Subject: Six-axis handling robot for our rental fleet

Hello,

We rent palletising and handling cells to feed mills, bottlers and cement plants for a season at a time. We need a floor-mounted six-axis industrial robot arm, about 200 a year.

It must carry 180 kg, gripper included, at a reach of 3,500 mm to the wrist centre. The load's centre lies up to 200 mm in front of the tool flange. It should turn 150° either way from straight ahead. A loaded quarter turn at full stretch may take 2.5 s, and we move 120 loads an hour over two shifts. If the power fails, it must hold its load in any pose.

Our grippers fit ISO 9409-1-125-6-M10, and need compressed air and 24 V signals from somewhere on the moving arm. The supply is three-phase 400 V. The cell has to meet ISO 10218-1.

Each unit moves house several times a year. Our trucks have forks of 125 x 50 mm, which spread to 1,100 mm over their outsides. Please stay under 1,400 kg, and within 1.2 x 1.2 m on the floor. Our fitters carry M24 anchors.

The halls are dusty, and hirers aren't gentle: arms get driven into their end stops. Whatever takes that knock should be cheap and quick to renew. Any motor must come out on site without splitting the arm's main joints.

Price matters, but so does a long working life; think of a solid middle-class machine. We expect a maker with its own machining, sheet-metal, welding and assembly shops, and the usual outside suppliers of castings, forgings, mouldings, extrusions, gears, drives and electrical parts.

Regards,
Fleet purchasing

The designer's answer:

**What 180 kg does at 3.5 metres**

I set the shoulder 300 mm ahead of the turning axis and 785 mm up. The lower arm is 1,285 mm long. The forearm is 1,880 mm long and lies 370 mm off the elbow axis, so elbow to wrist is √(1,880² + 370²) = 1,916 mm. Stretched out, that makes 300 + 1,285 + 1,916 = 3,501 mm; a lower arm of 1,280 would fall 4 mm short.

The flange is 243 mm beyond the wrist centre and the load 200 mm further, so the load turns the shoulder with 180 × 9.81 × 3.64 = 6,430 N m. I estimate another 6,700 for the arm itself, about 13,100 in all. The elbow sees about 5,800 N m and the bend axis about 820.

A size 900 cycloidal reducer bears 9,000 N m at 15 rpm, so the shoulder can't work like this unaided. A larger reducer makes the shoulder wider and heavier. A counterweight on a 0.6 m lever would need 4,770 / (9.81 × 0.6) = 810 kg, which breaks the mass limit. A pulling gas spring does it with about 12 kg. It runs from a pin on the turret to a crank pin 110 mm off the shoulder axis. With the arm level it pulls 43 kN and gives back about 4,770 N m. In the worst pose the drive keeps about 8,700 N m, by estimate. The 48 N m servo through 317:1 gives 15,200 before losses.

The elbow has the same kind of drive, without a spring: 35 N m through 236:1. Its reducer bears 4,900 N m at 15 rpm and 6,800 at 5 rpm, so full load at full stretch is for slow elbow moves only.

**Turning, and getting the cables up**

A motor on the turning axis would save a gear pair, but it would stand where the cables want to go. Led round outside, they would have to wrap through the whole swing. I use a hollow reducer with a 78 mm way through its middle, and put the motor beside it in a well in the turret's deck. An 18-tooth pinion drives a 116-tooth gear; with the reducer's 35.6:1 that makes 229:1.

The stretched, loaded arm has about 4,700 kg m² of inertia. The peak of 7,840 N m speeds it up at 1.67 rad/s², so it reaches 75°/s in 0.78 s, and a quarter turn takes 2.0 s. At 120 cycles an hour the four ramps give an r.m.s. torque of 7,840 × √(3.1/30) = 2,520 N m, close under the rated 2,750. At the 2.5 s asked, ramps of 1.25 s take 4,720 N m, or 1,930 r.m.s.

The harness crosses axes 1 to 4 on their centre lines, so the joints only twist it, and it is clamped on both sides of each. Axis 4 therefore needs a hollow motor. A frameless motor sits inside the elbow's barrel and drives a strain wave set of 120:1. A crossed roller ring carries the forearm, so the thin flexspline takes torque only. An acetal tube keeps the leads off the fast shaft.

**Driving the wrist**

The two wrist motors could sit behind the elbow, but then two nested shafts about 1.7 m long would have to turn inside the roll axis, where four thin leads are enough. In the front of the forearm they cost 8.4 × 9.81 × 2.9 = 240 N m at the shoulder, which I can afford. One belt runs down each side. The near one, 2.5:1, drives a 141:1 reducer for the bend, rated 1,000 N m. The far one, 2:1, goes through a mitre pair to an 81:1 reducer behind the tool flange. Bending turns the flange slightly, and the controller has to correct that.

**Shapes for 200 a year**

Base, turret, lower arm and elbow housing are ductile iron sand castings. They are hollow and full of seats that must line up. Weldments would need many plates and stress relief before machining; permanent moulds wouldn't pay at this number. Sand casting asks for draft (1.2° on most walls), cores that can be supported, and about 4 mm of stock on milled iron faces. The lower arm is a box of about 263 × 240 mm with 9 mm walls. At mid-length it bends with about 9 × 10⁶ N mm over a section modulus of 630,000 mm³, or 14 MPa. An emergency stop doubles that and an opening's edge can treble it again, to 84 MPa; ductile iron yields at 250 or more, so stiffness and castable walls set its size.

From the barrel outward I change to A356 aluminium, because weight there loads every joint behind it. Its flange screws stand on hardened washers, which bring the pressure down to 28,000 / 283 = 99 MPa.

Most flat covers are laser-cut S235, and shafts are turned from C45. The first gear pair is hobbed and case-hardened. Gaskets and the plug of the roll axis's cable tube are cut from sheet. The one small plastic housing is printed, as a mould wouldn't pay. Reducers, servos, bearings, belts and the gas spring are bought.

**Knocks, dust and moving house**

A 32 mm square bar of tempered 42CrMo4 stands on the turret's front and meets a lug on the base one degree past ±170°. The arm brings ½ × 4,700 × 1.31² = 4 kJ. The bar yields at a bending moment of about 7 kN m and uses that up in a bend of 33°. It would slip off at 5.6 kJ; what a motor still driving adds has to be worked out. One screw holds the new bar. Two rubber-faced buffers on the base serve dogs, not modelled yet, that narrow the swing for a given cell.

Lip seals close the running gaps of the gear rooms, and gaskets close the belt covers and the deck plate. Dust could still reach the belt rooms through the roll axis's cable tube and two grease holes in the forearm's flange, so a slit rubber plug closes the tube's rear end round the four leads, and rubber caps close the holes. Four pockets, 152 × 81 mm clear and 896 mm between centre lines, take the forks.

**Building it and getting back in**

The turret goes onto the base with its reducer, screwed from below. The turning motor follows from above, then the shoulder drive and the lower arm. Elbow and roll drive are built on a bench with the forearm tube, then hung on; the front forearm with its wrist follows. The harness is drawn in from the base, and the slit plug is pressed in round its wrist leads. Wrist motors, belts and covers come next. The gas spring is fitted empty and charged in place.

The turning motor lifts out once its deck plate is off, and the shoulder and elbow servos come off outside. The roll motor leaves rearwards, after the slit plug has been pulled and the wrist leads have been drawn back through the motor with their plug shells off. The wrist motors sit behind the side covers. The brakes are in the motors, so the arm must be slung before a shoulder or elbow motor comes off, and the gripper set down before a roll or wrist motor does. For the shoulder motor the gas spring must be emptied too, or it can swing the arm up.

**Check against the request**

The stops that shoulder, elbow and bend still need, and the gas spring's guard, aren't in the model that follows yet; they hold up its release.

- Payload, 180 kg with its centre 200 mm out: not shown yet. On an estimated arm mass the shoulder's reducer has only about 300 N m in hand at 15 rpm, and the elbow is slow at full stretch. The sum must be repeated with the weighed arm and cold gas; if it fails, the spring must pull harder.
- Reach: met, 3,501 mm.
- Swing: met, ±170°.
- Quarter turn: 2.0 s calculated, to be tested.
- 120 loads an hour: the turn motor's heating allows it at 2.5 s a quarter turn; the other axes, and life over two shifts, are to be calculated, then tested.
- Holding without power: met. The shoulder brake holds 72 × 317 = 22,800 N m against 13,100 even with the gas lost; the elbow holds 10,100 against 5,800, the roll 3,000 and the bend 1,410 against about 820.
- Tool flange: met, six M10 on 125 mm. Air and signals: met, by an 8 mm hose and an 8-pole socket at the elbow; the user's own lines run on from there.
- 400 V: the motors are wound for it; the drive cabinet is a separate unit, still to be settled.
- Forks: met; 896 + 125 = 1,021 mm over their outsides.
- Mass: about 1,200 kg estimated, to be weighed.
- Floor space: met, 898 × 1,072 mm.
- M24 anchors: they fit the four holes of 25 mm. An emergency stop pulls two of them with 25,500 / (2 × 0.49) = 26 kN each, more over a corner; anchor and floor must be proved for that.
- Dust: gear rooms are sealed, to be tested; the belt rooms have gaskets outside, and the roll axis's cable tube and the forearm's grease holes are plugged, to be tested too; the lower arm's cable room is open at its windows and round the harness in its two grommets. The lower arm stays open: it holds only the harness, which plugs in the grommets would grip where it has to twist, and dust can be blown out through the windows. Feed dust can explode: nothing here is rated for an explosion zone, so we must ask the buyer whether any hall is one.
- Renewable stop: on the turn axis the bar takes the arm's 4 kJ by calculation, with the motor's share still to be added and the knock to be tested; missed on shoulder, elbow and bend, where the castings take the knock; roll and twist have no end stops. Shoulder, elbow and bend need screwed-on stops that give way before the castings and the turning reducer's bearing do; their size, and the travel they cost, have to be worked out. The shoulder's forward one must also catch the arm before the elbow meets the floor, which today's doesn't.
- Motors out on site: met; the roll motor is the slow one.
- ISO 10218-1: the turn axis's stop and brakes on all six are provided; shoulder and elbow have cast stops and await the screwed-on ones, and the assessment with the cabinet is still to be done.
- Price: not costed; that must be done before release.

The tightest place is the turning reducer's bearing. The controller must hold the shoulder to 17,500 N m, which tilts that bearing with 20,200 of its 20,580 N m. An emergency stop reaches 25,500, of 39,200 allowed for a moment. The gas spring also lies in the open on the far side, and must be emptied before it comes off. The tight bearing keeps the neck slim, but it stays open: the 17,500 must be worked out again once the arm has been weighed, and if it's too little, reducer and neck must grow. The spring keeps the arm light, but it needs a steel guard against knocks, whose room beside the harness has to be worked out. A fixed gauge would want room there too, so each arm comes with a charging hose that carries one. The fitter screws it to the spring's valve, lets the gas out, and loosens nothing until the gauge reads zero.

design.py (build123d, millimetres) builds the pieces and their assembly, and ends with product, the parts list, where each made piece names the folder of its shop programs. Its other words: bodies: what moves as one, the first standing still; joins: how the copies of a body hold; joints: a tree, each at 0 in the pose drawn; loops: pins that close a linkage; couples: gears, screws, belts and cables; cables: drawn only; order: each copy with the way it comes from, and how far; show: about six seconds of the product at work; stands: false if it is held, hung or bolted down; mounted: what a wall, door or bench holds; carries: the load of its use; yearly: how many are made in a year; spec: the ratings, loads, sizes and flows of such a product; turn: leaves its place by turning; drives: what moves each axis; tools: tool points with their payload. Part 1 of 6:

FILE: design.py
"""Six-axis handling robot: 180 kg payload, 3,500 mm reach."""
import math
from functools import cache
from typing import NamedTuple

from build123d import *


# ---------------------------------------------------------------- axes
SHOULDER_X, SHOULDER_Z = -300, 785
ARM_LENGTH, ELBOW_OFFSET, FOREARM_LENGTH, FLANGE_X = 1285, 370, 1880, 243
LEAN, DROOP, ROLL, BEND = 4.6, 25, 17, 30
STOCK, STOCK_AL, LEAST_STOCK = 4, 3, 2  # machining stock on iron and on aluminium, and at the rim of a face that leans
DRAFT, LEAD_IN = 1.2, 1  # of cast walls; chamfer at the mouth of a milled seat
DRAFT_SLOPE = math.tan(math.radians(DRAFT))
BREAK, BREAK_TIP = 0.5, 1.5  # chamfer on milled edges that a hand meets, and how far off the edge the cutter's point runs
PLAY, SLIDE, TIGHT = 0.02, 0.01, 0.008  # off the radius of a spigot; onto that of a sliding bearing seat, and of a pressed one
FLOAT = 0.2  # round reducer 5, which centres on the wrist's far bearing before it is screwed down
PITCH = {3: 0.5, 4: 0.7, 5: 0.8, 6: 1, 8: 1.25, 10: 1.5, 12: 1.75, 16: 2, 20: 2.5}
TAP_DRILL = {3: 2.5, 4: 3.3, 5: 4.2, 6: 5, 8: 6.8, 10: 8.5, 12: 10.2, 16: 14, 20: 17.5}
CLEAR = {3: 3.4, 4: 4.5, 5: 5.5, 6: 6.6, 8: 9, 10: 11, 12: 13.5, 16: 17.5, 20: 22}
HEAD = {3: 5.5, 4: 7, 5: 8.5, 6: 10, 8: 13, 10: 16, 12: 18, 16: 24, 20: 30}
KEY = {3: 2.5, 4: 3, 5: 4, 6: 5, 8: 6, 10: 8, 12: 10, 16: 14, 20: 17}
GASKET_T, GASKET_SET = 1.5, 1.2  # as cut, and squeezed
DOWEL, SMALL_DOWEL = 10, 8  # DIN 6325, three diameters long
DOWEL_SLOT_L = 12  # beside a close pilot the pin stands in a radial slot: it clocks the joint, and leaves the centring to the pilot
X, Y, Z = Vector(1, 0, 0), Vector(0, 1, 0), Vector(0, 0, 1)
CUT = Mode.SUBTRACT


class Holes(NamedTuple):
    """A set of like holes. Each place lies on the face, with its z pointing out of the metal."""
    places: list
    d: float
    depth: float
    tapped: bool = False
    blind: bool = False
    fine: float = 0  # the pitch of a fine thread


class Rim(NamedTuple):
    """A round edge of a milled face. The plane's z points out of the metal."""
    plane: Plane
    radius: float
    side: int = 1  # -1 in a bore
    arc: tuple = (0, 360)  # where the edge stands free


def facing(way, x=0, y=0, z=0):
    """The plane through a point that looks along a main axis."""
    return Plane((x, y, z), x_dir=Y if abs(way.X) else X, z_dir=way)


def spots(plane, points):
    return [plane.location * Pos(*point) for point in points]


def polar(radius, angle):
    return radius * math.cos(math.radians(angle)), radius * math.sin(math.radians(angle))


def ring(plane, radius, count, start=0):
    return spots(plane, [polar(radius, start + 360 * k / count) for k in range(count)])


def four(a, b):
    return [(a, b), (-a, b), (-a, -b), (a, -b)]


def clearance(places, size, depth):
    return Holes(places, CLEAR[size], depth)


def tapped(places, size, depth, blind=True):
    return Holes(places, size, depth, True, blind)


def fine(places, size, pitch, depth):
    return Holes(places, size, depth, True, False, pitch)


def zero_holes(*planes):
    """The two pins of a gauge drop into a pair of these, one on each side of a joint, when the axis stands at its zero."""
    return Holes([plane.location for plane in planes], 6, 10, blind=True)


def radial(radius, angle, z):
    """The plane that looks out from the z axis."""
    return Plane((*polar(radius, angle), z), x_dir=Z, z_dir=(*polar(1, angle), 0))


def dowel(plane, radius, angle=0, d=DOWEL, holder=1):
    """The holes for the pin that clocks a joint face: the one under the plane, and the one over it. The pin is tight in the holder's."""
    place = ring(plane, radius, 1, angle)[0]
    return [Holes([place * Rot(180 * k, 0, 0)], d + 0.2 * (k != holder), 1.5 * d + 1, blind=True) for k in (0, 1)]


def eased(radius):
    """The seat for a spigot of that radius, where no gear mesh hangs on its centring."""
    return radius + (0.1 if radius > 100 else 0.05)


def sunk(places, depth):
    return [place * Pos(0, 0, -depth) for place in places]


def moved(frame, places):
    return [frame * place for place in places]


# ---------------------------------------------------------------- harness clamps to DIN 3015-1
class Clamp(NamedTuple):
    bore: float
    length: float
    height: float
    pitch: float
    screw: int  # length of its M6


# Each bore is a little smaller than its bundle packed tight (40.5, 39, 33, 21 and 19.3 across), so the screws squeeze the jackets.
BASE_GRIP, WALL_GRIP, TRUNK_GRIP = (Clamp(bore, 71, 58, 52, 70) for bore in (40, 38, 32))
DECK_GRIP, FORK_GRIP, WIRE_GRIP = Clamp(20, 50, 36, 33, 50), Clamp(19, 50, 36, 33, 50), Clamp(6, 34, 27, 20, 40)
CLAMP_W, CLAMP_LID = 30, 3
# Where no hand reaches, a clamp is closed on a foot outside, goes in with the harness, and is screwed to the wall from behind.
CLAMP_FOOT, CLAMP_FOOT_T = (70, 50), 12
WIDE_PAIR, NARROW_PAIR = ring(Plane.XY, TRUNK_GRIP.pitch / 2, 2), ring(Plane.XY, FORK_GRIP.pitch / 2, 2, 90)  # one takes the clamp, the other the wall's screws
CLAMP_FOOT_TAPS = tapped(sunk(WIDE_PAIR + NARROW_PAIR, -CLAMP_FOOT_T), 6, CLAMP_FOOT_T, False)
GLAND, GLAND_PITCH, GLAND_THREAD_L, GLAND_NOSE, GLAND_TAIL = 16, 1.5, 6, 22, 16  # hose couplings and the tool's socket


def clamp_taps(clamp, plane, depth=16, blind=True):
    """The harness runs along the plane's y."""
    return tapped(ring(plane, clamp.pitch / 2, 2), 6, depth, blind)


# ---------------------------------------------------------------- circular connectors: power and feedback differ in thread and insert, so no plug fits the other's socket
class Connector(NamedTuple):
    thread: float
    insert_r: float
    body_r: float
    height: float
    outlet: tuple  # x and z at which the lead leaves the angled plug
    gland_r: float
    stud: int = 0  # thread of its panel socket


SERVO_POWER, SERVO_FEEDBACK = Connector(35, 13, 20.5, 30, (-25, 20.5), 9), Connector(27, 10, 19, 28, (-23, 19.5), 8)
POWER, WRIST_POWER = Connector(23, 8.5, 13.5, 40, (34, 28), 8, 20), Connector(17, 6, 10.5, 26, (22, 18), 6.5)
FEEDBACK, TOOL_INSERT_R = Connector(12, 4.3, 7.5, 19, (18, 12), 5.5, 16), 4  # M12 to IEC 61076-2, with 12 poles and with 8
MOUTH_L, SOCKET_BASE, SOCKET_STUD = 10, 5, 8


def socket_taps(places, depth):
    """For the power socket and the feedback socket of a built-in motor."""
    return [fine([place], kind.stud, GLAND_PITCH, depth) for place, kind in zip(places, (POWER, FEEDBACK))]


# ---------------------------------------------------------------- servo motors, 180 frame
MOTOR_SIDE, MOTOR_PILOT_R, MOTOR_FLANGE_T = 180, 57.15, 18
MOTOR_SHAFT_R, MOTOR_SHAFT_L = 17.5, 79
SHOULDER_MOTOR_L, ELBOW_MOTOR_L = 235, 210
MOTOR_HOLES = ring(Plane.XY, 100, 4, 45)
PILOT_DEPTH, INPUT_R, INPUT_SEAL_R, INPUT_SEAL_Z = 5, 27.5, 36, 14  # lip seal 55 x 72 x 8, from the motor's flange
INPUT_SEAL_DEPTH = INPUT_SEAL_Z + 8 - PILOT_DEPTH
CORED_R, THROUGH_R = 31, 34.5  # the motor's pilot is cut from behind through this bore, in one set-up with the reducer's


class Cycloid(NamedTuple):
    """The case of a two-stage cycloidal reducer; z from its seat toward the output."""
    pilot_r: float
    pilot_l: float
    flange_r: float
    flange_t: float
    body_r: float
    bolt_r: float
    bolts: int
    bolt: int
    heads: float  # z under the screws' heads
    rear: tuple  # its section behind the pilot
    motor: float  # z of the motor's flange


def case_spots(unit, plane=Plane.XY):
    return ring(plane, unit.bolt_r, unit.bolts, 180 / unit.bolts)


# ---------------------------------------------------------------- base
PLATE_X, PLATE_Y, FOOT_H, WEB_TOP, PLATE_TOP = 390, 385, 15, 32, 38
CORNER_X, CORNER_Y, FOOT_X, FOOT_Y = 348, 250, 196, 250  # the plate's cropped corners, and the inner edges of the four feet
LAND_X, LAND_Y = 192, 200  # inner edges of the raised lands over the feet
CONE_R, NECK_R, NECK_Z, NECK_TOP = 300, 236, 212, 254
BOX_END, BOX_Y, BOX_TOP, BOX_WALL = 508, 205, 234, 14
FRAME_X = 400  # seat of the connector plate
LEDGE_LOW, LEDGE_TOP, LEDGE_RIM, LEDGE_FACE_R = 168, 195, 203, 152  # seat of reducer 1
TURN_CARRIER_R, TURN_BOLT_R, TUBE_R = 165, 135, 45
STOP_AT, STOP_ANGLE, STOP_L, STOP_W, STOP_H, PAD_T = (308, 110), -30, 104, 28, 48, 20  # buffers for the dogs with which a cell narrows axis 1
STOP_PLACES = [Plane((STOP_AT[0], side * STOP_AT[1], BOX_TOP), x_dir=(*polar(1, side * STOP_ANGLE), 0), z_dir=Z) for side in (1, -1)]
STOP_SPOTS, STOP_SCREW_Z = [(20, 0), (78, 0)], 36
STOP_TAPS = tapped([place for plane in STOP_PLACES for place in spots(plane, STOP_SPOTS)], 12, BOX_WALL, False)
STOP_SCREWS = clearance(spots(facing(Z, z=STOP_SCREW_Z), STOP_SPOTS), 12, STOP_SCREW_Z)
# End stop of axis 1: a bar on the turret's front meets a lug on the rear box a degree past the range. In a crash it bends at 7 kN m, takes the stretched
# arm's 4 kJ in 33 degrees, and would slip off at 5.6 kJ. It stands in the open, and one screw renews it
TURN_RANGE, BAR_SIDE, BAR_R, BAR_LOW, BAR_TOP, BAR_SCREW_Z = 170, 32, 248, 240, 410, 385
LUG_END, LUG_TOP, LUG_BOSS_T = 286, 268, 16
TURN_CASE_BOLT_R = 205
ZERO_ANGLE = 101.25  # of the zero holes of axis 1
BASE_ZERO = zero_holes(radial(NECK_R + 3, ZERO_ANGLE, NECK_TOP - 12))
DRAIN_TAP = fine([facing(-Z, 0, 64, LEDGE_LOW).location], GLAND, GLAND_PITCH, LEDGE_TOP - LEDGE_LOW)  # under reducer 1
POCKET_X, POCKET_L, POCKET_OUT, POCKET_IN, POCKET_T = 325, 110, 536, 236, 15
HOOD_Y, HOOD_W, HOOD_H, HOOD_T, HOOD_R = 448, 164, 87, 6, 8
POCKET_SCREW_Y = (335, 270)
ANCHOR_HOLES = Holes(spots(facing(Z, z=PLATE_TOP), four(245, 335)), 25, PLATE_TOP)  # M24 floor anchors, close fit
POCKET_TAPS = tapped(spots(facing(Z, z=PLATE_TOP), [p for y in POCKET_SCREW_Y for p in four(POCKET_X, y)]), 16, PLATE_TOP, False)
BASE_HOLDS = Holes(spots(facing(Z, z=PLATE_TOP), four(365, 226)), 9, PLATE_TOP - FOOT_H)  # they hold it on the machine
TURN_CARRIER_SCREWS = clearance(ring(facing(-Z, z=LEDGE_LOW), TURN_BOLT_R, 12, 15), 16, LEDGE_TOP - LEDGE_LOW)
BASE_DOWEL = dowel(facing(Z, z=LEDGE_TOP), TURN_BOLT_R)
PANEL_W, PANEL_H, PANEL_T, PANEL_Z = 372, 182, 6, 124
PANEL_SCREW_SPOTS = four(176, 60) + [(0, 82), (0, -82)]
PANEL_TAPS = tapped(spots(facing(X, FRAME_X, 0, PANEL_Z), PANEL_SCREW_SPOTS), 6, 15, False)
SOCKET_SPOTS, SOCKET_CUT, SOCKET_SCREWS = [(-75, 35), (-75, -35)], (112, 36), four(65, 16)
BOARD_AT, BOARD_W, BOARD_H, BOARD_T, BOARD_SCREWS, STANDOFF_H = (100, 18), 100, 70, 1.6, four(45, 30), 8
HOLDER_SCREWS = [(-23.25, 26), (23.25, 14)]  # of the cell's holder
PANEL_WAY, EARTH_AT, BOARD_PLUG, COUPLING_SPOTS = (66, -31, 5), (130, -62), (66, -2), [(16, 35), (16, -35)]  # the couplings: tool air, and oil drain
CAP_AT, CAP_ROOM, CAP_H, CAP_WALL, CAP_RIM, CAP_RIM_T = (100, 8), (108, 100), 32, 2.5, 11, 3  # cover of the battery board
CAP_SPOTS = four(CAP_ROOM[0] / 2 + 6.5, 30)
LUG_L, LUG_T, LOCK_T = 24, 1, 0.7
LEDGE_UNDER = LEDGE_LOW - STOCK
# The base's clamp stands on a bar behind the connector plate: it is closed on the bench, and goes in with the plate
CLAMP_BAR, CLAMP_BAR_L, CLAMP_BAR_TOP = (80, 12), 210, 67
CLAMP_BAR_END = CLAMP_W / 2 - CLAMP_BAR_L
BASE_CLAMP = Plane((FRAME_X + CLAMP_BAR_END, 0, CLAMP_BAR_TOP), x_dir=Y, z_dir=Z)
CLAMP_BAR_TAPS = [clamp_taps(BASE_GRIP, Plane.XY, CLAMP_BAR[1], False), clamp_taps(BASE_GRIP, facing(-Y, 0, CLAMP_BAR_END, -CLAMP_BAR[1] / 2))]
CLAMP_BAR_SCREWS = clearance(moved(facing(Z, 0, CLAMP_BAR_TOP - CLAMP_BAR[1] / 2 - PANEL_Z, PANEL_T).location, WIDE_PAIR), 6, PANEL_T)
BASE_EARTH = tapped([facing(-Z, 150, 130, LEDGE_UNDER).location * Rot(0, 0, 180)], 6, 12)

# ---------------------------------------------------------------- turret
TURN_SEAT, TURN_PILOT_R, TURN_CASE_R, TURN_FLANGE_TOP, TURN_SCREW_Z = 326, 185, 220, 348, 284
CLAW_LOW, CLAW_R, CLAWS = 297, 232, 16
CLAW_AT, CLAW = (CLAW_R + TURN_CASE_R + 2) / 2, (CLAW_R - TURN_CASE_R - 2, 44, 3)  # its root: thickness, width and corner
DECK_Z, DECK_R, DECK_T = 506, 310, 16
TUBE_SEAL_Z, TUBE_SEAL_R, TUBE_SEAL_W = 436, 55, 12  # lip seal 90 x 110 x 12
MODULE, PINION_TEETH, GEAR_TEETH, BACKLASH = 2.5, 18, 116, 0.12  # first stage of axis 1
GEAR_Z, GEAR_W, GEAR_WEB, GEAR_BORE_R = 352, 22, 10, 62
PINION_ANGLE = -78.75
WELL = polar(MODULE * (PINION_TEETH + GEAR_TEETH) / 2, PINION_ANGLE)  # motor 1 stands in a well under the deck plate
WELL_FLOOR, WELL_R, WELL_FLOOR_T = 392, 93, 14
DECK_PAD_Z, DECK_PLATE, DECK_PLATE_T, DECK_HOLE = 508, (204, 214), 12, 80
DECK_RECESS_R, DECK_RECESS = 82, 8.5
LEAD_WAY_W, LEAD_WAY_Z = 36, 478  # for the leads of motor 1
SHOULDER_R, SHOULDER_FACE, SHOULDER_FLOOR, SHOULDER_MOTOR_Y, SHOULDER_SEAT = 229, -125, -103, -140, -4
SHOULDER_CARRIER_R, SHOULDER_OUT = 167.5, 95
SHOULDER_UNIT = Cycloid(195, 28, SHOULDER_R, 56, 183, 212.5, 20, 16, 39, ((140, -88), (140, -62), (183, -62)), SHOULDER_MOTOR_Y - SHOULDER_SEAT)
WEB_X, PORT_SINK_R, PORT_SINK = 243, 13, 2
WALL_AT, WALL_ANGLE, WALL_T, WALL_POCKET = (0, -48), 23, 46, 34
REAR_WALL = Plane((*WALL_AT, 0), x_dir=(*polar(1, WALL_ANGLE), 0), z_dir=(*polar(1, WALL_ANGLE - 90), 0))
FAR_WALL_Y, FAR_WALL_T = 175, 32
NICHE_FRONT, NICHE_BACK, NICHE_DEPTH, NICHE_R = -320, -136, 62, 40  # in the pedestal's near side; its far side is solid
PEDESTAL_FRONTS = {SHOULDER_FACE: [(-262, 425), (-302, 446, 80), (-360, 502, 80), (-386, 565, 100)],
                   SHOULDER_SEAT: [(-310, 425), (-372, 456, 60), (-404, 506, 60), (-396, 565, 100)]}  # deeper on the far side, against the balancer's twist
FOOTING, FOOTING_Y, FOOTING_T = [(-230, TURN_FLANGE_TOP), (-190, 450, 20), (-110, 470, 10), (-98, DECK_Z - DECK_T)], (-118, -10), 36  # two ribs under the pedestal, down to the reducer's flange
TOE_PAD_AT, TOE_PAD_R, TOE_PAD_T = (-108, -168), 60, 14  # under the deck, where the toe of the raking rib stands on it
SLOT_Z, WALL_CLAMP_AT, DECK_CLAMP_AT = 595, (12, 229), (-150, SHOULDER_SEAT, 534)
WALL_CLAMP, DECK_CLAMP = facing(Z, *WALL_CLAMP_AT, SLOT_Z - WALL_GRIP.height / 2), Plane(DECK_CLAMP_AT, x_dir=Z, z_dir=Y)
WALL_CLAMP_TAPS, DECK_CLAMP_TAPS = clamp_taps(WALL_GRIP, WALL_CLAMP), clamp_taps(DECK_GRIP, DECK_CLAMP)
WALL_SOCKET_Z = (690, 735)  # above the balancer's boss
WALL_SOCKETS = [Plane((175, FAR_WALL_Y + FAR_WALL_T, z), x_dir=-X, z_dir=Y).location for z in WALL_SOCKET_Z]  # of motor 1, outside the far wall
WALL_SOCKET_TAPS = socket_taps(WALL_SOCKETS, FAR_WALL_T)
BAR_SLOT_W, BAR_SLOT_LOW, BAR_BOSS_W, BAR_BOSS_LOW, BAR_BOSS_R = 37.5, 320, 104, 330, (206, 283)
BAR_SEAT = Plane((-BAR_R - (BAR_SCREW_Z - BAR_SLOT_LOW) * DRAFT_SLOPE, 0, BAR_SCREW_Z), x_dir=Y, z_dir=(-1, 0, -DRAFT_SLOPE))  # the floor of its slot; y points down
BAR_TAP, BAR_SCREW = tapped([BAR_SEAT.location], 12, 27), clearance([Pos(0, 0, BAR_SIDE)], 12, BAR_SIDE)
SHOULDER = facing(Y, SHOULDER_X, 0, SHOULDER_Z)
TURN_CASE_TAPS = tapped(ring(facing(-Z, z=TURN_SEAT), TURN_CASE_BOLT_R, CLAWS), 12, 21)
LEVEL_PORT = radial(270.5, 78, 362).location * Rot(0, -32, 0)  # axis 1 runs in about 7 litres of oil, which stands two thirds up the gears
TURN_PORTS = [tapped(spots(facing(Z, z=DECK_Z), [(141, -48)]), 10, DECK_T, False), tapped([LEVEL_PORT], 10, 24, False)]  # filler and level
DOG_TAPS = tapped(ring(facing(-Z, z=TURN_SEAT - STOCK), CLAW_R + 1, CLAWS // 2), 12, 18)  # a dog that narrows the range bolts up between two claws
TURRET_ZERO = zero_holes(radial(CLAW_R, ZERO_ANGLE, CLAW_LOW + 12))
WEB_TAPS = tapped(spots(facing(X, WEB_X), [(126, z) for z in (550, 576, 724, 750)]), 8, 12)
TURN_DOWEL, SHOULDER_DOWEL = dowel(facing(-Z, z=TURN_SEAT), TURN_CASE_BOLT_R, 180 / CLAWS), dowel(SHOULDER.offset(SHOULDER_SEAT), SHOULDER_UNIT.bolt_r)
DECK_HOLDS = Holes(spots(facing(Z, z=DECK_Z), [polar(298, a) for a in (-30, 70, 95, 125)]), 9, 122)  # they hold it on the machine
DECK_TAPS = tapped(spots(facing(Z, *WELL, DECK_PAD_Z), [(-DECK_HOLE, -DECK_HOLE), (DECK_HOLE, DECK_HOLE)]), 10, 21)
JACK_SPOTS = [(-DECK_HOLE, DECK_HOLE), (DECK_HOLE, -DECK_HOLE)]
SHOULDER_CASE_TAPS = tapped(case_spots(SHOULDER_UNIT, SHOULDER.offset(SHOULDER_SEAT)), SHOULDER_UNIT.bolt, 30)
SHOULDER_PAD, SHOULDER_PAD_ROOT = (MOTOR_SIDE + 8, MOTOR_SIDE + 8, 25), -100
SHOULDER_RIM = Rim(SHOULDER.offset(SHOULDER_SEAT), SHOULDER_R, arc=(115, 335))  # from the pedestal to the stop
SHOULDER_MOTOR_TAPS = tapped(moved(facing(-Y, SHOULDER_X, SHOULDER_MOTOR_Y, SHOULDER_Z).location, MOTOR_HOLES), 12, 22)
SHOULDER_PORTS = tapped(ring(facing(-Y, SHOULDER_X, SHOULDER_FACE + PORT_SINK, SHOULDER_Z), 126, 2, 90), 10, 20, False)  # grease in and out

# ---------------------------------------------------------------- built-in motor of axes 1 and 4, z from its mounting face
SLEEVE_R, SLEEVE_L, SHIELD_TOP, SLEEVE_PILOT_R, SLEEVE_PILOT_L = 90, 79, 91, 45, 8
STATOR_R, STATOR_Z, STATOR_L, GAP_R, MAGNET_SEAT_R = 75, 21, 42, 49, 30
JOURNAL_R, BEARING_R, BEARING_W, BEARING_Z, ROTOR_SEAL_R = 25, 36, 12, (2, 75), 32.5  # 6910, lip seal 50 x 65 x 8
# The rear bearing is fixed, by a cap on the shield and a circlip on the shaft. The front one floats on a wave washer, which preloads both with 150 N.
SPRING_ROOM, WAVES, BEARING_CAP, BEARING_CAP_T, BEARING_CAP_SPOTS = 0.8, 6, (33, 47.5), 4, ring(Plane.XY, 42, 4)
ROTOR_CLIP = (23.5, BEARING_Z[1] + BEARING_W - 0.1, 2.15)  # DIN 471, 50
WINDING_R, WINDING_Z, WINDING_ROOM, WINDING_GAP = (52, 69), (15, 73), (48, 73), 6  # the winding heads stand 4 at least from bare metal
SLEEVE_RING_R = 56  # an O-ring seals the mounting face of motor 1
BRAKE_TOP, BRAKE_HUB_R, ENCODER_HUB_R, ROTOR_END = 111, 24, 22.5, 121
TIE_R, SHRINK_FIT, STATOR_GROOVE = 82.5, 0.045, 2  # the sleeve is shrunk onto the stator, and a set screw stands in the stator's groove
TIE_SPOTS, SHIELD_SPOTS, LIFTING_SPOTS = ring(Plane.XY, TIE_R, 6), ring(Plane.XY, TIE_R, 2, 30), ring(Plane.XY, TIE_R, 2, 150)
STATOR_TAP = tapped([radial(SLEEVE_R, 90, STATOR_Z + STATOR_L / 2).location], 6, SLEEVE_R - STATOR_R + 1, False)
TIE_SCREWS, SHIELD_T = clearance(sunk(TIE_SPOTS, -SHIELD_TOP), 6, SHIELD_TOP), SHIELD_TOP - SLEEVE_L
WELL_TAPS = tapped(moved(Pos(*WELL, WELL_FLOOR), TIE_SPOTS), 6, WELL_FLOOR_T, False)  # above the oil, and sealed by the screws' thread locker
BRAKE_TAPS = tapped(ring(facing(Z, z=SHIELD_TOP), 56, 4, 45), 4, SHIELD_T, False)
ENCODER_SPOTS = ring(facing(Z, z=BRAKE_TOP), 44, 3, 30)
LEAD_X, LEAD_Y, LEAD_ANGLE = 68, 9.5, 180 + PINION_ANGLE  # the leads of winding and thermistor leave through two bushes, and meet those of brake and encoder outside
BUSH_HOLES = Holes(moved(Rot(0, 0, LEAD_ANGLE), spots(facing(Z, z=SHIELD_TOP), [(LEAD_X, LEAD_Y), (LEAD_X, -LEAD_Y)])), 8, SHIELD_T)
# Motor 4 has a flange, and a pilot wider than the wave generator: it goes in last, from behind, and comes out that way.
ROLL_MOTOR_PILOT, ROLL_MOTOR_FLANGE, ROLL_MOTOR_TURN = (84, 12), (104, 12), 270 - LEAD_ANGLE  # radius and length; its bushes stand at the top
PINION_Z, PINION_W, PINION_BORE_R, PINION_KEYWAY = -41, 24, 11, 2.8
ROLL_NOSE_R, ROLL_NOSE_Z, WAVE_SEAT_TOP, WAVE_W, ROLL_BORE_R = 24, -109, -16, 28, 18

# ---------------------------------------------------------------- lower arm: z from axis 2, y as in the product
ARM_PARTING, ARM_BACK, HUB_BACK, ARM_CHAMFER, ARM_WALL = 120, 292, 293, 32, 9
ARM_ROWS = [  # z, front edge, rear edge, near face
    (-110, -116, 100, 22), (0, -202, 122, 22), (110, -238, 124, 22), (210, -230, 118, 22), (305, -202, 98, 23), (400, -181, 90, 28), (500, -168, 95, 37), (605, -155, 108, 52),
    (715, -146, 121, 66), (830, -138, 132, 78), (945, -134, 139, 83), (1060, -138, 146, 84), (1175, -144, 153, 84), (ARM_LENGTH, -150, 156, 84)]
ARM_WINDOWS, ARM_WINDOW_R = [(-36, 495), (0, 968)], 39
EYE_Y, EYE_Z, EYE_L, EYE_W = 170, 228, 156, 100  # opening in the beam's rear wall
ELBOW_SEAT, ELBOW_CARRIER_R, ELBOW_OUT, ELBOW_MOTOR_Y = -8, 125, 72, 118
ELBOW_UNIT = Cycloid(140, 24, 162.5, 32, 141.5, 152, 16, 12, 32, ((128, -46),), -ELBOW_MOTOR_Y - ELBOW_SEAT)
HUB_PILOT, COVER_T, GROMMET_R = 8, 4, 30


class Hub(NamedTuple):
    z: float
    r: float
    lip: float  # y of its rim
    case_r: float
    carrier_r: float
    seat: float  # y of the reducer's output face
    back_r: float
    mouth_r: float
    bolt_r: float
    bolt: int
    wall: float  # under the heads of the carrier's screws


LOW_HUB = Hub(0, 215, SHOULDER_SEAT + SHOULDER_UNIT.flange_t + 3, SHOULDER_UNIT.body_r, SHOULDER_CARRIER_R, SHOULDER_OUT, 154, 125, 92, 20, 30)
TOP_HUB = Hub(ARM_LENGTH, 186, 14, ELBOW_UNIT.flange_r, ELBOW_CARRIER_R, ELBOW_OUT, 126, 100, 70, 16, 22)
HUB_BOLTS = 16
HUB_CORNER_R = 30  # the far corner of each hub is as round inside as outside, and so keeps the arm's wall
HUB_SCREWS = {h: clearance(ring(facing(Y, 0, h.seat + h.wall, h.z), h.bolt_r, HUB_BOLTS, 180 / HUB_BOLTS), h.bolt, h.wall) for h in (LOW_HUB, TOP_HUB)}
# two plugged holes jack each hub off its carrier and hold the arm on the machine
HUB_JACKS = {h: tapped(ring(facing(Y, 0, h.seat + h.wall + STOCK, h.z), 30, 2), 10, h.wall, False) for h in (LOW_HUB, TOP_HUB)}
HUB_DOWEL_IN = 28  # from the rim of the carrier
HUB_DOWELS = {h: dowel(facing(Y, 0, h.seat, h.z), h.carrier_r - HUB_DOWEL_IN, holder=0)[1] for h in (LOW_HUB, TOP_HUB)}
HUB_FLOOR = LOW_HUB.seat + LOW_HUB.wall + STOCK
ARM_EARTH = tapped([facing(Y, 0, HUB_FLOOR, -58).location * Rot(0, 0, 90)], 6, 12)
ARM_CLAMP = facing(Y, 0, HUB_FLOOR, 35)  # it relieves the earth wire
ARM_CLAMP_TAPS = clamp_taps(WIRE_GRIP, ARM_CLAMP)
BEAM_FEET = [facing(-Y, x, ARM_BACK - ARM_WALL, z) for x, z in ARM_WINDOWS]  # of two clamps on the far wall, in sight through the round windows
BEAM_FOOT_SCREWS = clearance([facing(Y, x, ARM_BACK, z).location * place for x, z in ARM_WINDOWS for place in NARROW_PAIR], 6, ARM_WALL)
ARM_LUG, ARM_LUG_H = facing(-Y, -30, 30, 256), 48  # end stop of axis 2
BLOCK_ANGLES, BLOCK_R, BLOCK_L, BLOCK_W, BLOCK_H, BLOCK_DRAFT = (-16, 35), 210, 68, 60, ARM_PARTING - TOP_HUB.lip - 1, 2.5
BLOCKS = [Plane((0, ARM_PARTING, ARM_LENGTH), x_dir=(math.sin(math.radians(angle)), 0, -math.cos(math.radians(angle))), z_dir=-Y) for angle in BLOCK_ANGLES]
ARM_ZERO = zero_holes(Plane(BLOCKS[1].from_local_coords((BLOCK_R + BLOCK_L / 2 - 3, 0, 90)), z_dir=BLOCKS[1].x_dir))
HUB_COVER_R, COVER_BOLT_OUT = {LOW_HUB: 156, TOP_HUB: 124}, 13
ELBOW_COVER_SPOTS = ring(Plane.XY, TOP_HUB.mouth_r + COVER_BOLT_OUT, 6)
COVER_TAPS = tapped(moved(facing(Y, 0, HUB_BACK, TOP_HUB.z).location, ELBOW_COVER_SPOTS), 6, HUB_BACK - ARM_BACK + ARM_WALL + 1, False)

# ---------------------------------------------------------------- balancer of axis 2: on the far side a gas spring pulls from the turret on a crank pin in the shoulder cover
CRANK_R, ANCHOR_R, ANCHOR_ANGLE, DEAD_CENTRE = 110, 520, 21, 15  # the anchor lies so far below level; at dead centre the arm stands so far forward of upright
CRANK_T, CRANK_PILOT_L, CRANK_RECESS_R, CRANK_RIM_T, CRANK_SINK = 30, 5, 50, 22, 1  # the shoulder cover, and the hub's rim under it
CRANK_FACE = Plane(facing(Y, y=HUB_BACK).location * Rot(0, 0, ANCHOR_ANGLE + DEAD_CENTRE))  # on the arm; x points to the pin
CRANK_BOLT_R, CRANK_PLACES = LOW_HUB.mouth_r + COVER_BOLT_OUT, 16
CRANK_SPOTS = [spot for k, spot in enumerate(ring(Plane.XY, CRANK_BOLT_R, CRANK_PLACES)) if k % (CRANK_PLACES // 2)]  # pin and dowel take two places
CRANK_SCREWS, CRANK_TAPS = clearance(sunk(CRANK_SPOTS, -CRANK_T), 12, CRANK_T - CRANK_PILOT_L), tapped(moved(CRANK_FACE.location, CRANK_SPOTS), 12, CRANK_RIM_T, False)
RIM_DOWEL, CRANK_DOWEL = dowel(CRANK_FACE, CRANK_BOLT_R, 180)[0], dowel(facing(Z, z=CRANK_PILOT_L), CRANK_BOLT_R, 180)[1]._replace(d=DOWEL - 0.02)
CRANK_PILOT_R = LOW_HUB.mouth_r + 3
WEDGE_TIP, WEDGE_HAUNCH = (-172, 100), (48, 110)  # inside the lower hub, where its wall ends on its floor: radius and height
EYE_BEARING = (20, 40, 28)  # sealed 22208: radius of the bore, of the outside, and width
PIN_PILOT_R, PIN_PILOT_L, PIN_COLLAR_R, PIN_COLLAR_T, PIN_SHOULDER, PIN_WASHER = 25, 8, 40, 12, (24.5, 19), (10.5, 25, 6)
PIN_END, PIN_Y = PIN_SHOULDER[1] + EYE_BEARING[2] + 0.3, HUB_BACK - CRANK_PILOT_L + CRANK_T - CRANK_SINK  # the screw clamps the pin, and spares the bearing's ring
BALANCER_Y = PIN_Y + PIN_SHOULDER[1] + EYE_BEARING[2] / 2
ANCHOR_SEAT, CRANK_SEAT = Plane(ring(SHOULDER.offset(PIN_Y), ANCHOR_R, 1, ANCHOR_ANGLE)[0]), facing(Z, CRANK_R, 0, CRANK_T - CRANK_SINK)
ANCHOR_TAP = tapped(sunk([ANCHOR_SEAT.location], PIN_PILOT_L), 20, 35)
CRANK_PIN_TAP = tapped(sunk([CRANK_SEAT.location], PIN_PILOT_L), 20, CRANK_T - CRANK_SINK - PIN_PILOT_L, False)
ANCHOR_BOSS_R, ANCHOR_FOOT = 50, [(180, 440), (128, 440)]  # its leg stands on the bowl's rim
ANCHOR_POCKET, ANCHOR_POCKET_AT, ANCHOR_POCKET_DEPTH = (36, 84, 17), (181, 578), 78  # the boss is cored from inside the far wall
GAS_R, GAS_BORE_R, GAS_ROD_R, GAS_CLOSED, GAS_STROKE, GAS_EYE_W = 50, 28, 12.5, 405, 190, 32
GAS_BARREL, GAS_BASE, GAS_PISTON, GAS_NECK_R = (60, 265, 345), 80, 30, 37  # along the spring from its fixed eye: the jacket's ends, and the neck's

# ---------------------------------------------------------------- elbow housing: x along the forearm, y toward the motor, z up from axis 3
BOWL_R, BOWL_WALL, BOWL_RIM, BOWL_FLOOR, BOWL_FLOOR_T, BOWL_GUTTER, BOWL_LIP = 188, 12, 130, 95, 16, 44, -10
BARREL_R, BARREL_WALL, BARREL_END, BULKHEAD, WEB_T = 160, 10, 366, (155, 177), 13
HAUNCH_ANGLE, HAUNCH_R = 30, 20  # on the far side the barrel stands on the web with a sloping haunch, rounded at its foot
ELBOW_RANGE, ELBOW_OVERRUN = (-45, 175), 2
ELBOW_LUG, ELBOW_LUG_R, ELBOW_LUG_H = (34, 56, 5), 205, 40  # on the web's far side, for the arm's front stop block
ELBOW_LUG_ROOT = facing(-Y).rotated((0, 90 - LEAN - DROOP + BLOCK_ANGLES[0] + ELBOW_RANGE[0] - ELBOW_OVERRUN, 0))  # x points to the block when they meet
ELBOW_LUG_AT = (ELBOW_LUG_R, (BLOCK_W + ELBOW_LUG[1]) / 2 - ARM_PARTING * math.tan(math.radians(BLOCK_DRAFT)))  # both have one draft, so their flanks meet flat
# Axis 4, from the rear: a steel adapter with the motor, the circular spline, a slewing ring that carries the forearm, and the hub that the flexspline turns
ROLL_MOTOR_X, ROLL_SEAT, ROLL_FLANGE_T, ROLL_PILOT_R, ADAPTER_R, ADAPTER_T, ROLL_BOLT_R = 281, 287, 20, 112, 135, 16, 124
ADAPTER_PILOT_L = ROLL_SEAT - ROLL_MOTOR_X
SPLINE_X, SPLINE_R, SPLINE_W, SPLINE_BOLT_R = ROLL_MOTOR_X + ADAPTER_T, 107.5, 30, 97.5
SLEW_X, SLEW_W, SLEW_BORE_R, SLEW_GAP_R, SLEW_R = SPLINE_X + SPLINE_W, 35, 86, 116, 147.5
CUP_R, CUP_END, CUP_BOSS_R, ROLL_HUB_END, ROLL_SEAL_R = 82.5, 380, 52, 398, 31  # lip seal 48 x 62 x 8
GUIDE_R, GUIDE_BORE_R, GUIDE_L = 16.5, 14.5, 250  # the harness's way through axis 4
ROLL_SPOTS, SPLINE_SPOTS, CUP_SPOTS = ring(Plane.XY, ROLL_BOLT_R, 12, 15), ring(Plane.XY, SPLINE_BOLT_R, 16), ring(Plane.XY, 43, 12)
ROLL_CASE_TAPS = tapped(moved(facing(X, ROLL_SEAT, 0, ELBOW_OFFSET).location, ROLL_SPOTS), 10, ROLL_FLANGE_T, False)
BULKHEAD_BACK = facing(-X, BULKHEAD[0], 0, ELBOW_OFFSET)
BULKHEAD_R, BARREL_COVER_R, BARREL_SCREW_SPOTS = 107, 122, ring(Plane.XY, 114.5, 6, 30)
BARREL_SOCKETS = [Pos(*polar(78, 90 + side * 20), COVER_T) * Rot(0, 0, 205) for side in (-1, 1)]  # of motor 4, at the foot of the cover
BARREL_SOCKET_TAPS = socket_taps(BARREL_SOCKETS, COVER_T)
UPRIGHT, UPRIGHT_AT = (204, 168, 26), (62, -97)  # the seat for an outside motor, which the barrel's cover blanks
UPRIGHT_MARGIN = 3  # the cover stays so far inside its seat, and within the 300 that can be tumbled
BULKHEAD_TAPS = tapped(moved(BULKHEAD_BACK.location, BARREL_SCREW_SPOTS), 6, 15)
GEAR_BOSS = facing(X, 0, 76, ELBOW_OFFSET + 76)
ELBOW_CLAMP_AT = (72, -141, 385)
ELBOW_CLAMP = Plane(ELBOW_CLAMP_AT, x_dir=Z, z_dir=-X)
ELBOW_CLAMP_TAPS = clamp_taps(TRUNK_GRIP, ELBOW_CLAMP)
EAR, EAR_T, EAR_SIZE = facing(X, BULKHEAD[0], -174, ELBOW_OFFSET), 10, (48, 64)  # it carries the outlets for the tool's air and signals
EAR_TAPS = fine(spots(EAR.offset(EAR_T), [(-8, 16), (-8, -16)]), GLAND, GLAND_PITCH, EAR_T)
BARREL_MARK = facing(Y, BARREL_END - 22, BARREL_R + 6, ELBOW_OFFSET + 4)
BOWL_MARK = Plane((0, 12, 0), x_dir=Y, z_dir=(-BLOCKS[1].x_dir.X, 0, BLOCKS[1].x_dir.Z)).offset(BOWL_R + 3)  # over the arm's rear block when the forearm stands square to the arm
ELBOW_ZEROS = zero_holes(BOWL_MARK.offset(0.5), BARREL_MARK.shift_origin(BARREL_MARK.origin + X * 10))
BARREL_MOUTH = facing(X, BARREL_END, 0, ELBOW_OFFSET)
BARREL_RIMS = [Rim(BARREL_MOUTH, BARREL_R, arc=(14, 349)), Rim(BARREL_MOUTH, BARREL_R - BARREL_WALL, -1)]  # the outer one ends at the zero mark
SIGHT_HOLE = (97, 108, 252, 38)
PLATE_BOLT_AT = (130, -34)
PLATE_TAP = tapped(spots(BULKHEAD_BACK, [PLATE_BOLT_AT]), 10, 17)
ELBOW_CASE_TAPS = tapped(case_spots(ELBOW_UNIT, facing(-Y, y=-ELBOW_SEAT)), ELBOW_UNIT.bolt, 22)
ELBOW_DOWELS = [dowel(facing(-Y, y=-ELBOW_SEAT), ELBOW_UNIT.bolt_r, 180)[0], dowel(facing(X, ROLL_SEAT, 0, ELBOW_OFFSET), ROLL_BOLT_R)[0]._replace(depth=ROLL_FLANGE_T, blind=False)]
ELBOW_PAD, ELBOW_PAD_ROOT = (MOTOR_SIDE + 9, MOTOR_SIDE + 9, 24), 80
ELBOW_MOTOR_TAPS = tapped(moved(facing(Y, y=ELBOW_MOTOR_Y).location, MOTOR_HOLES), 12, 22)
ELBOW_PORTS = tapped(ring(facing(Y, y=BOWL_FLOOR), 108, 4), 10, BOWL_FLOOR_T, False)  # grease in and out

# ---------------------------------------------------------------- forearm: x from axis 3, y toward the near cover
TUBE_START, TUBE_END, FOREARM_R, FOREARM_BORE_R, RIM_R, RIM_BOLT_R = 370, 818, 122, 113, 158, 140
TUBE_RIMS, RIM_PILOT_R, RIM_PILOT_L, FRONT_RIM_T = (32, 28), 118, 6, 35
TUBE_L, SPIGOT_X = TUBE_END - TUBE_START, TUBE_END - RIM_PILOT_L + 1
RIM_SPOTS, RIM_LAND_R = ring(Plane.XY, RIM_BOLT_R, 12), FOREARM_R + 6
RIM_COLLAR = (RIM_LAND_R + 4, 1.5)  # foot of the cast slope that the land runs out on: radius, and height over the land
RIM_WASHER = (4.2, 10.5, 4)  # hardened, on a milled land: a screw's 28 kN press the aluminium with 100 MPa
TUBE_SCREWS = clearance(sunk(RIM_SPOTS, -TUBE_RIMS[0]), 8, TUBE_RIMS[0])
TUBE_ENDS, TUBE_LAND = [Rim(facing(Z, z=TUBE_L), RIM_R), Rim(facing(-Z), RIM_R)], Rim(facing(Z, z=TUBE_RIMS[0]), RIM_R)
FRONT_END, FRONT_LAND = Rim(facing(-X, TUBE_END), RIM_R), Rim(facing(X, TUBE_END + FRONT_RIM_T), RIM_R)

TUBE_FRONT_TAPS = tapped(sunk(RIM_SPOTS, -TUBE_L), 8, TUBE_RIMS[1] + 4, False)
TUBE_DOWELS = [dowel(Plane.XY, RIM_BOLT_R, 15, holder=0)[1], dowel(facing(Z, z=TUBE_L), RIM_BOLT_R, 15)[0]._replace(d=DOWEL - 0.02)]
FRONT_DOWEL = dowel(facing(X, TUBE_END), RIM_BOLT_R, 15, holder=0)[1]
ROLL_PORT_X, ROLL_PORT_ANGLES = 383, (105, 255)  # grease in and out of reducer 4, reached through the tube's flange
TUBE_PORTS = Holes([radial(RIM_R, angle, ROLL_PORT_X - TUBE_START).location for angle in ROLL_PORT_ANGLES], 10, RIM_R - FOREARM_BORE_R + 1)
TUBE_PAD = radial(FOREARM_R + 10, 180, 90)  # for a valve block or hose guide
TUBE_PAD_TAPS = tapped(ring(TUBE_PAD, 20, 2), 8, 12)
TUBE_RIB_Z, TUBE_RIB_T = 330, 12  # its holes hold the tube on the machine
TUBE_HOLDS = Holes(ring(facing(Z, z=TUBE_RIB_Z + TUBE_RIB_T), 92, 12, 15), 9, TUBE_RIB_T)
FRONT_SCREWS = clearance(moved(facing(X, TUBE_END + FRONT_RIM_T).location, RIM_SPOTS), 8, FRONT_RIM_T)
FRONT_ROWS = [  # x, half width over the flats, half height of the near and of the far flat, half height
    (840, 120, 8, 8, 120), (920, 117, 12, 12, 118), (1000, 108, 29, 29, 112), (1100, 100, 39, 39, 108), (1200, 96, 46, 44, 107), (1300, 96, 52, 48, 109),
    (1400, 100, 62, 52, 112), (1490, 113, 82, 58, 115), (1580, 121, 100, 68, 116), (1670, 121, 104, 76, 112), (1760, 121, 102, 80, 108)]
FRONT_WALL, FORK_Y, CHEEK_Y, RECESS_Y, THROAT_X = 7, 93, 129, 122, 1748
COVER_H, COVER_WALL, COVER_LAND, COVER_PORT = 45, 6, 12, 8
COVER_Y = CHEEK_Y + GASKET_SET


class Cheek(NamedTuple):
    """One side of the fork, and its cover."""
    rear: float
    front: float
    half: float
    radii: tuple
    rim: float
    slope: float
    screws: tuple
    port: float


NEAR = Cheek(1520, 2024, 112, (85, 76), 24, 34, (*((x, z) for x in (1622, 1732, 1842, 1952) for z in (-97, 97)), (1535, 0), (2009, 0)), 1587)
FAR = Cheek(1580, 1973, 93, (92, 92), 15, 26, (*((x, z) for x in (1672, 1776, 1880) for z in (-85, 85)), (1588, 0), (1965, 0)), 1681)
CHEEK = {1: NEAR, -1: FAR}
BELT_CENTRES = {1: 288.6, -1: 199.1}  # HTD 790-5M-15 to axis 5 on the near side, 580-5M-15 to axis 6 on the far side
BELT_Y, BELT_W, BELT_T, PULLEY_Y, PULLEY_L, WRIST_SHAFT_R = 139.5, 15, 1.7, 137, 20, 9.5
MOTOR_TEETH, PULLEY_TEETH = 24, {1: 60, -1: 48}
WRIST_MOTOR_SIDE, WRIST_MOTOR_L, WRIST_MOTOR_PILOT_R, WRIST_MOTOR_FLANGE_T = 80, 165, 35, 8
WRIST_MOTOR_SPOTS, MOTOR_PLATE_T, MOTOR_PLATE_SPOTS = ring(Plane.XY, 45, 4, 45), 8, four(13, 56)
BEND_PILOT_R, BEND_SEAT_Y, BEND_BOSS_Y, BEND_BOLT_R, BEND_FLANGE_R, BEND_FLANGE_T = 80, 102, 81, 87.5, 94.5, 18  # reducer 5
BEND_SPOTS = ring(Plane.XY, BEND_BOLT_R, 16, 11.25)
SUPPORT_R, SUPPORT_BORE_R, SUPPORT_Y, SUPPORT_W = 75, 60, 104, 16  # 61824
SUPPORT_SEAT_R, SUPPORT_DEPTH = SUPPORT_R + SLIDE, RECESS_Y - SUPPORT_Y + 1  # its outer ring floats: the reducer's bearing locates the wrist
SIDES = {side: Plane((0, 0, 0), x_dir=X, z_dir=Y * side) for side in (1, -1)}
MOTOR_SEATS = {side: SIDES[side].location * Pos(FOREARM_LENGTH - BELT_CENTRES[side], 0, RECESS_Y) for side in SIDES}
CHEEK_TAPS = tapped([p for side in SIDES for p in spots(SIDES[side].offset(CHEEK_Y), CHEEK[side].screws)], 5, 14)
MOTOR_PLATE_TAPS = tapped([MOTOR_SEATS[side] * Pos(*p) for side in SIDES for p in MOTOR_PLATE_SPOTS], 6, 16, False)
BEND_CASE_TAPS = tapped(moved(facing(Y, FOREARM_LENGTH, BEND_SEAT_Y).location, BEND_SPOTS), 8, BEND_SEAT_Y - BEND_BOSS_Y, False)
FORK_ZERO = zero_holes(facing(Z, FOREARM_LENGTH, -FORK_Y - 8, FAR.half + 1))
RELIEF_X, RELIEF_DEPTH = 1764, 8
# these hold the fork on the machine and are plugged afterwards
CHEEK_HOLDS = tapped([p for side in SIDES for p in spots(SIDES[side].offset(RECESS_Y - RELIEF_DEPTH), [(RELIEF_X, z) for z in (-57, -19, 19, 57)])], 8, RECESS_Y - RELIEF_DEPTH - FORK_Y, False)
THROAT_HOLDS = tapped(spots(facing(X, THROAT_X), [(y, z) for y in (-60, -30, 0, 30) for z in (-30, 30)]), 8, FRONT_WALL, False)
WINDOW = Plane((1464, 106, 0), x_dir=(*polar(1, 9), 0), z_dir=(*polar(1, 99), 0))
WINDOW_OUTLINE, WINDOW_T = [(-48, -48, 12), (48, -64, 12), (48, 64, 12), (-48, 48, 12)], 3
WINDOW_OPENING, FOAM_T, FOAM_SQUEEZED = [(-30, -32, 12), (30, -42, 12), (30, 42, 12), (-30, 32, 12)], 3, 2
WINDOW_SPOTS = [(-39, -39), (39, -53), (39, 53), (-39, 39)]
WINDOW_TAPS = tapped(spots(WINDOW, WINDOW_SPOTS), 4, 12, False)
FORK_FOOT, FORK_FOOT_WALL = Plane((1480, -94, 0), x_dir=(*polar(1, -9), 0), z_dir=(*polar(1, 81), 0)), 20  # of a clamp on the far wall, in sight through the window
FORK_FOOT_SEAT, FORK_BOSS_R = Plane(FORK_FOOT.location * facing(-Z, z=-FORK_FOOT_WALL).location), 10  # the heads of its screws lie on two milled bosses
FORK_FOOT_SCREWS = clearance(moved(FORK_FOOT_SEAT.location, WIDE_PAIR), 6, FORK_FOOT_WALL)

# ---------------------------------------------------------------- wrist body: x along axis 6 from the wrist centre
WRIST_HUB_R, WRIST_NEAR, WRIST_FAR, BEND_OUT_Y, BEND_OUT_R, GEAR_ROOM_R = 70, 55, -70, 44, 62, 34
NOSE_X, NOSE_END, TWIST_PILOT_R, TWIST_PILOT_L, TWIST_FLANGE_R, TWIST_FLANGE_T, TWIST_OUT_X = 188, 221, 65, 16, 79.5, 14, 207
NOSE_R = 86
WRIST_RIMS = [Rim(facing(-Y, y=WRIST_FAR), WRIST_HUB_R), Rim(facing(Y, y=WRIST_NEAR), WRIST_HUB_R, arc=(20, 340)), Rim(facing(X, NOSE_X), NOSE_R)]  # the near one ends at the neck
WRIST_BOLT, WRIST_BOLT_R = 12, 47
WRIST_BOLT_SPOTS = [polar(WRIST_BOLT_R, side * a) for a in (67.5, 112.5, 157.5) for side in (1, -1)]
WRIST_BOLTS = clearance(spots(facing(-Y, y=WRIST_FAR), WRIST_BOLT_SPOTS), WRIST_BOLT, BEND_OUT_Y - WRIST_FAR)
WRIST_DOWEL = dowel(facing(Y, y=BEND_OUT_Y), WRIST_BOLT_R, 180)[0]
WRIST_PORTS = [tapped([facing(-X, -WRIST_HUB_R).location], 8, 40, False), tapped([facing(-Y, 145, -90).location], 8, 18, False)]  # grease in and out of the mitre pair and reducer 6
WRIST_ZERO = zero_holes(facing(Z, 0, WRIST_FAR + 15, WRIST_HUB_R))
NOSE_SPOTS = ring(Plane.XY, 72.5, 16, 11.25)
NOSE_TAPS = tapped(moved(facing(X, NOSE_X).location, NOSE_SPOTS), 6, 22)
TRUNNION_END, TRUNNION_SEAT, TRUNNION_PILOT, CROSS_BEARINGS = 128, 116, 17, (63, 112)  # 6004
CROSS_SEAL_R, CROSS_SEAL_W = 17.5, 7  # lip seal 20 x 35 x 7, between the grease room and the belt's
MITRE_TEETH, MITRE_BACK, MITRE_FRONT, MITRE_BORE_R = 20, 50, 20, 8  # mitre pair to axis 6
# tool flange: ISO 9409-1-125-6-M10, with its recess of 80 H7; the tool's screws go in 20 at most
FLANGE_R, FLANGE_T, FLANGE_HUB_R, FLANGE_RECESS_R, FLANGE_RECESS, FLANGE_PILOT_R = 80, 20, 52.5, 40, 8, 20
FLANGE_TAPS = tapped(ring(facing(Z, z=FLANGE_X), 62.5, 6, 30), 10, FLANGE_T, False)
FLANGE_DOWEL = Holes(ring(facing(Z, z=FLANGE_X), 62.5, 1), 10, 12, blind=True)
FLANGE_SPOTS, FLANGE_SCREW_X = ring(Plane.XY, 30, 8, 22.5), 224
FLANGE_ZERO, NOSE_ZERO = zero_holes(radial(FLANGE_R, 180, FLANGE_X - FLANGE_T / 2)), zero_holes(radial(84, 180, NOSE_END - 12))
TWIST_DOWEL = dowel(facing(Z, z=TWIST_OUT_X), 42, 0, SMALL_DOWEL, holder=0)


# ================================================================ sketches and features
def corners(points):
    """The edges of a closed outline. A third number rounds that corner, or chamfers it if negative."""
    ends = []
    for k, point in enumerate(points):
        here = Vector(*point[:2])
        back, on = ((Vector(*points[(k + step) % len(points)][:2]) - here).normalized() for step in (-1, 1))
        size, half = point[2] if len(point) > 2 else 0, math.radians(back.get_angle(on)) / 2
        leg = size / math.tan(half) if size > 0 else -size
        middle = here + (back + on).normalized() * (size / math.sin(half) - size) if size > 0 else None
        ends.append((here + back * leg, middle, here + on * leg))
    edges = []
    for (first, middle, last), following in zip(ends, ends[1:] + ends[:1]):
        if middle is not None:
            edges.append(Edge.make_three_point_arc(first, middle, last))
        elif first != last:
            edges.append(Edge.make_line(first, last))
        if (following[0] - last).length > 1e-6:
            edges.append(Edge.make_line(last, following[0]))
    return edges


def outline(points, plane=Plane.XY):
    face = Face(Wire(corners(points)))
    return plane * (face if face.normal_at().Z > 0 else -face)


def oblong(length, width, radius, plane=Plane.XY, at=(0, 0)):
    return outline([(at[0] + x, at[1] + y, radius) for x, y in four(length / 2, width / 2)], plane)


def drafted(size, rise, plane, at=(0, 0)):
    """The outline of an oblong boss of that size, so far above its root."""
    lean = rise * DRAFT_SLOPE
    return oblong(size[0] - 2 * lean, size[1] - 2 * lean, size[2] - lean, plane, at)


def disc(radius, plane=Plane.XY, at=(0, 0)):
    return plane * Face(Wire.make_circle(radius, Plane((*at, 0))))


def spun(points, plane=Plane.XY):
    """Section and axis for a revolve: (radius, height) points about the plane's normal."""
    return outline(points, Plane(plane.origin, x_dir=plane.x_dir, z_dir=-plane.y_dir)), Axis(plane.origin, plane.z_dir)


def band(inner, outer, low, high, ease=0):
    """The section of a plain ring or disc."""
    return [(inner, low, ease * bool(inner)), (outer, low, ease), (outer, high, ease), (inner, high, ease * bool(inner))]


def seat(radius, depth):
    """The section of a milled recess under its face, with a lead-in."""
    return [(0, -depth), (radius, -depth), (radius, -LEAD_IN), (radius + LEAD_IN, 0), (0, 0)]


def leaning_disc(plane, radius, low, high):
    """A cast disc that leaves the sand along the plane's x: both faces lean from the parting."""
    r, lean = radius + 1, (radius + 1) * DRAFT_SLOPE
    with BuildPart(mode=Mode.PRIVATE) as blank:
        extrude(outline([(-r, low), (0, low - lean), (r, low), (r, high), (0, high + lean), (-r, high)], Plane(plane.origin, x_dir=plane.x_dir, z_dir=-plane.y_dir)), r, both=True)
        revolve(*spun(band(0, radius, low - lean - 1, high + lean + 1), plane), mode=Mode.INTERSECT)
    return blank.part


@cache
def drill_room(d, depth, is_tapped, blind):
    core, deep = (TAP_DRILL[d] / 2, depth + 3 * PITCH[d]) if is_tapped and blind else (d / 2, depth)
    floor = [(core, -depth)] * (core < d / 2) + [(core, -deep)] * (deep > depth) + [(0, -deep - 0.6 * core * blind)]
    with BuildPart() as room:
        revolve(*spun([(0, 0), (d / 2, 0), (d / 2, -depth), *floor]))
    return room.part


def drill(*sets):
    """Cuts sets of holes in the piece that is being built."""
    for holes in sets:
        room = drill_room(holes.d, holes.depth, holes.tapped, holes.blind)
        with Locations(*holes.places):
            add(room, mode=CUT)


def dowel_slot(holes):
    """The floor of the slot that takes the place of a dowel's hole on the x axis of its joint face."""
    return oblong(DOWEL_SLOT_L, holes.d, holes.d / 2, Plane(holes.places[0]).offset(-holes.depth))


def break_rims(*rims):
    """Chamfers round edges of the piece that is being built."""
    for plane, radius, side, (start, end) in rims:
        section = [(radius - side * BREAK, 0), (radius + side * BREAK_TIP, -BREAK - BREAK_TIP), (radius + side * BREAK_TIP, 0)]
        revolve(*spun(section, Plane(plane.location * Rot(0, 0, start))), end - start, mode=CUT)


def break_faces(*planes):
    """Chamfers the outlines of the faces that lie in these planes and look their way."""
    milled = [face for plane in planes for face in faces().filter_by(plane) if face.is_coplanar(plane) and face.normal_at().dot(plane.z_dir) > 0]
    chamfer([edge for face in milled for edge in face.outer_wire().edges()], BREAK)
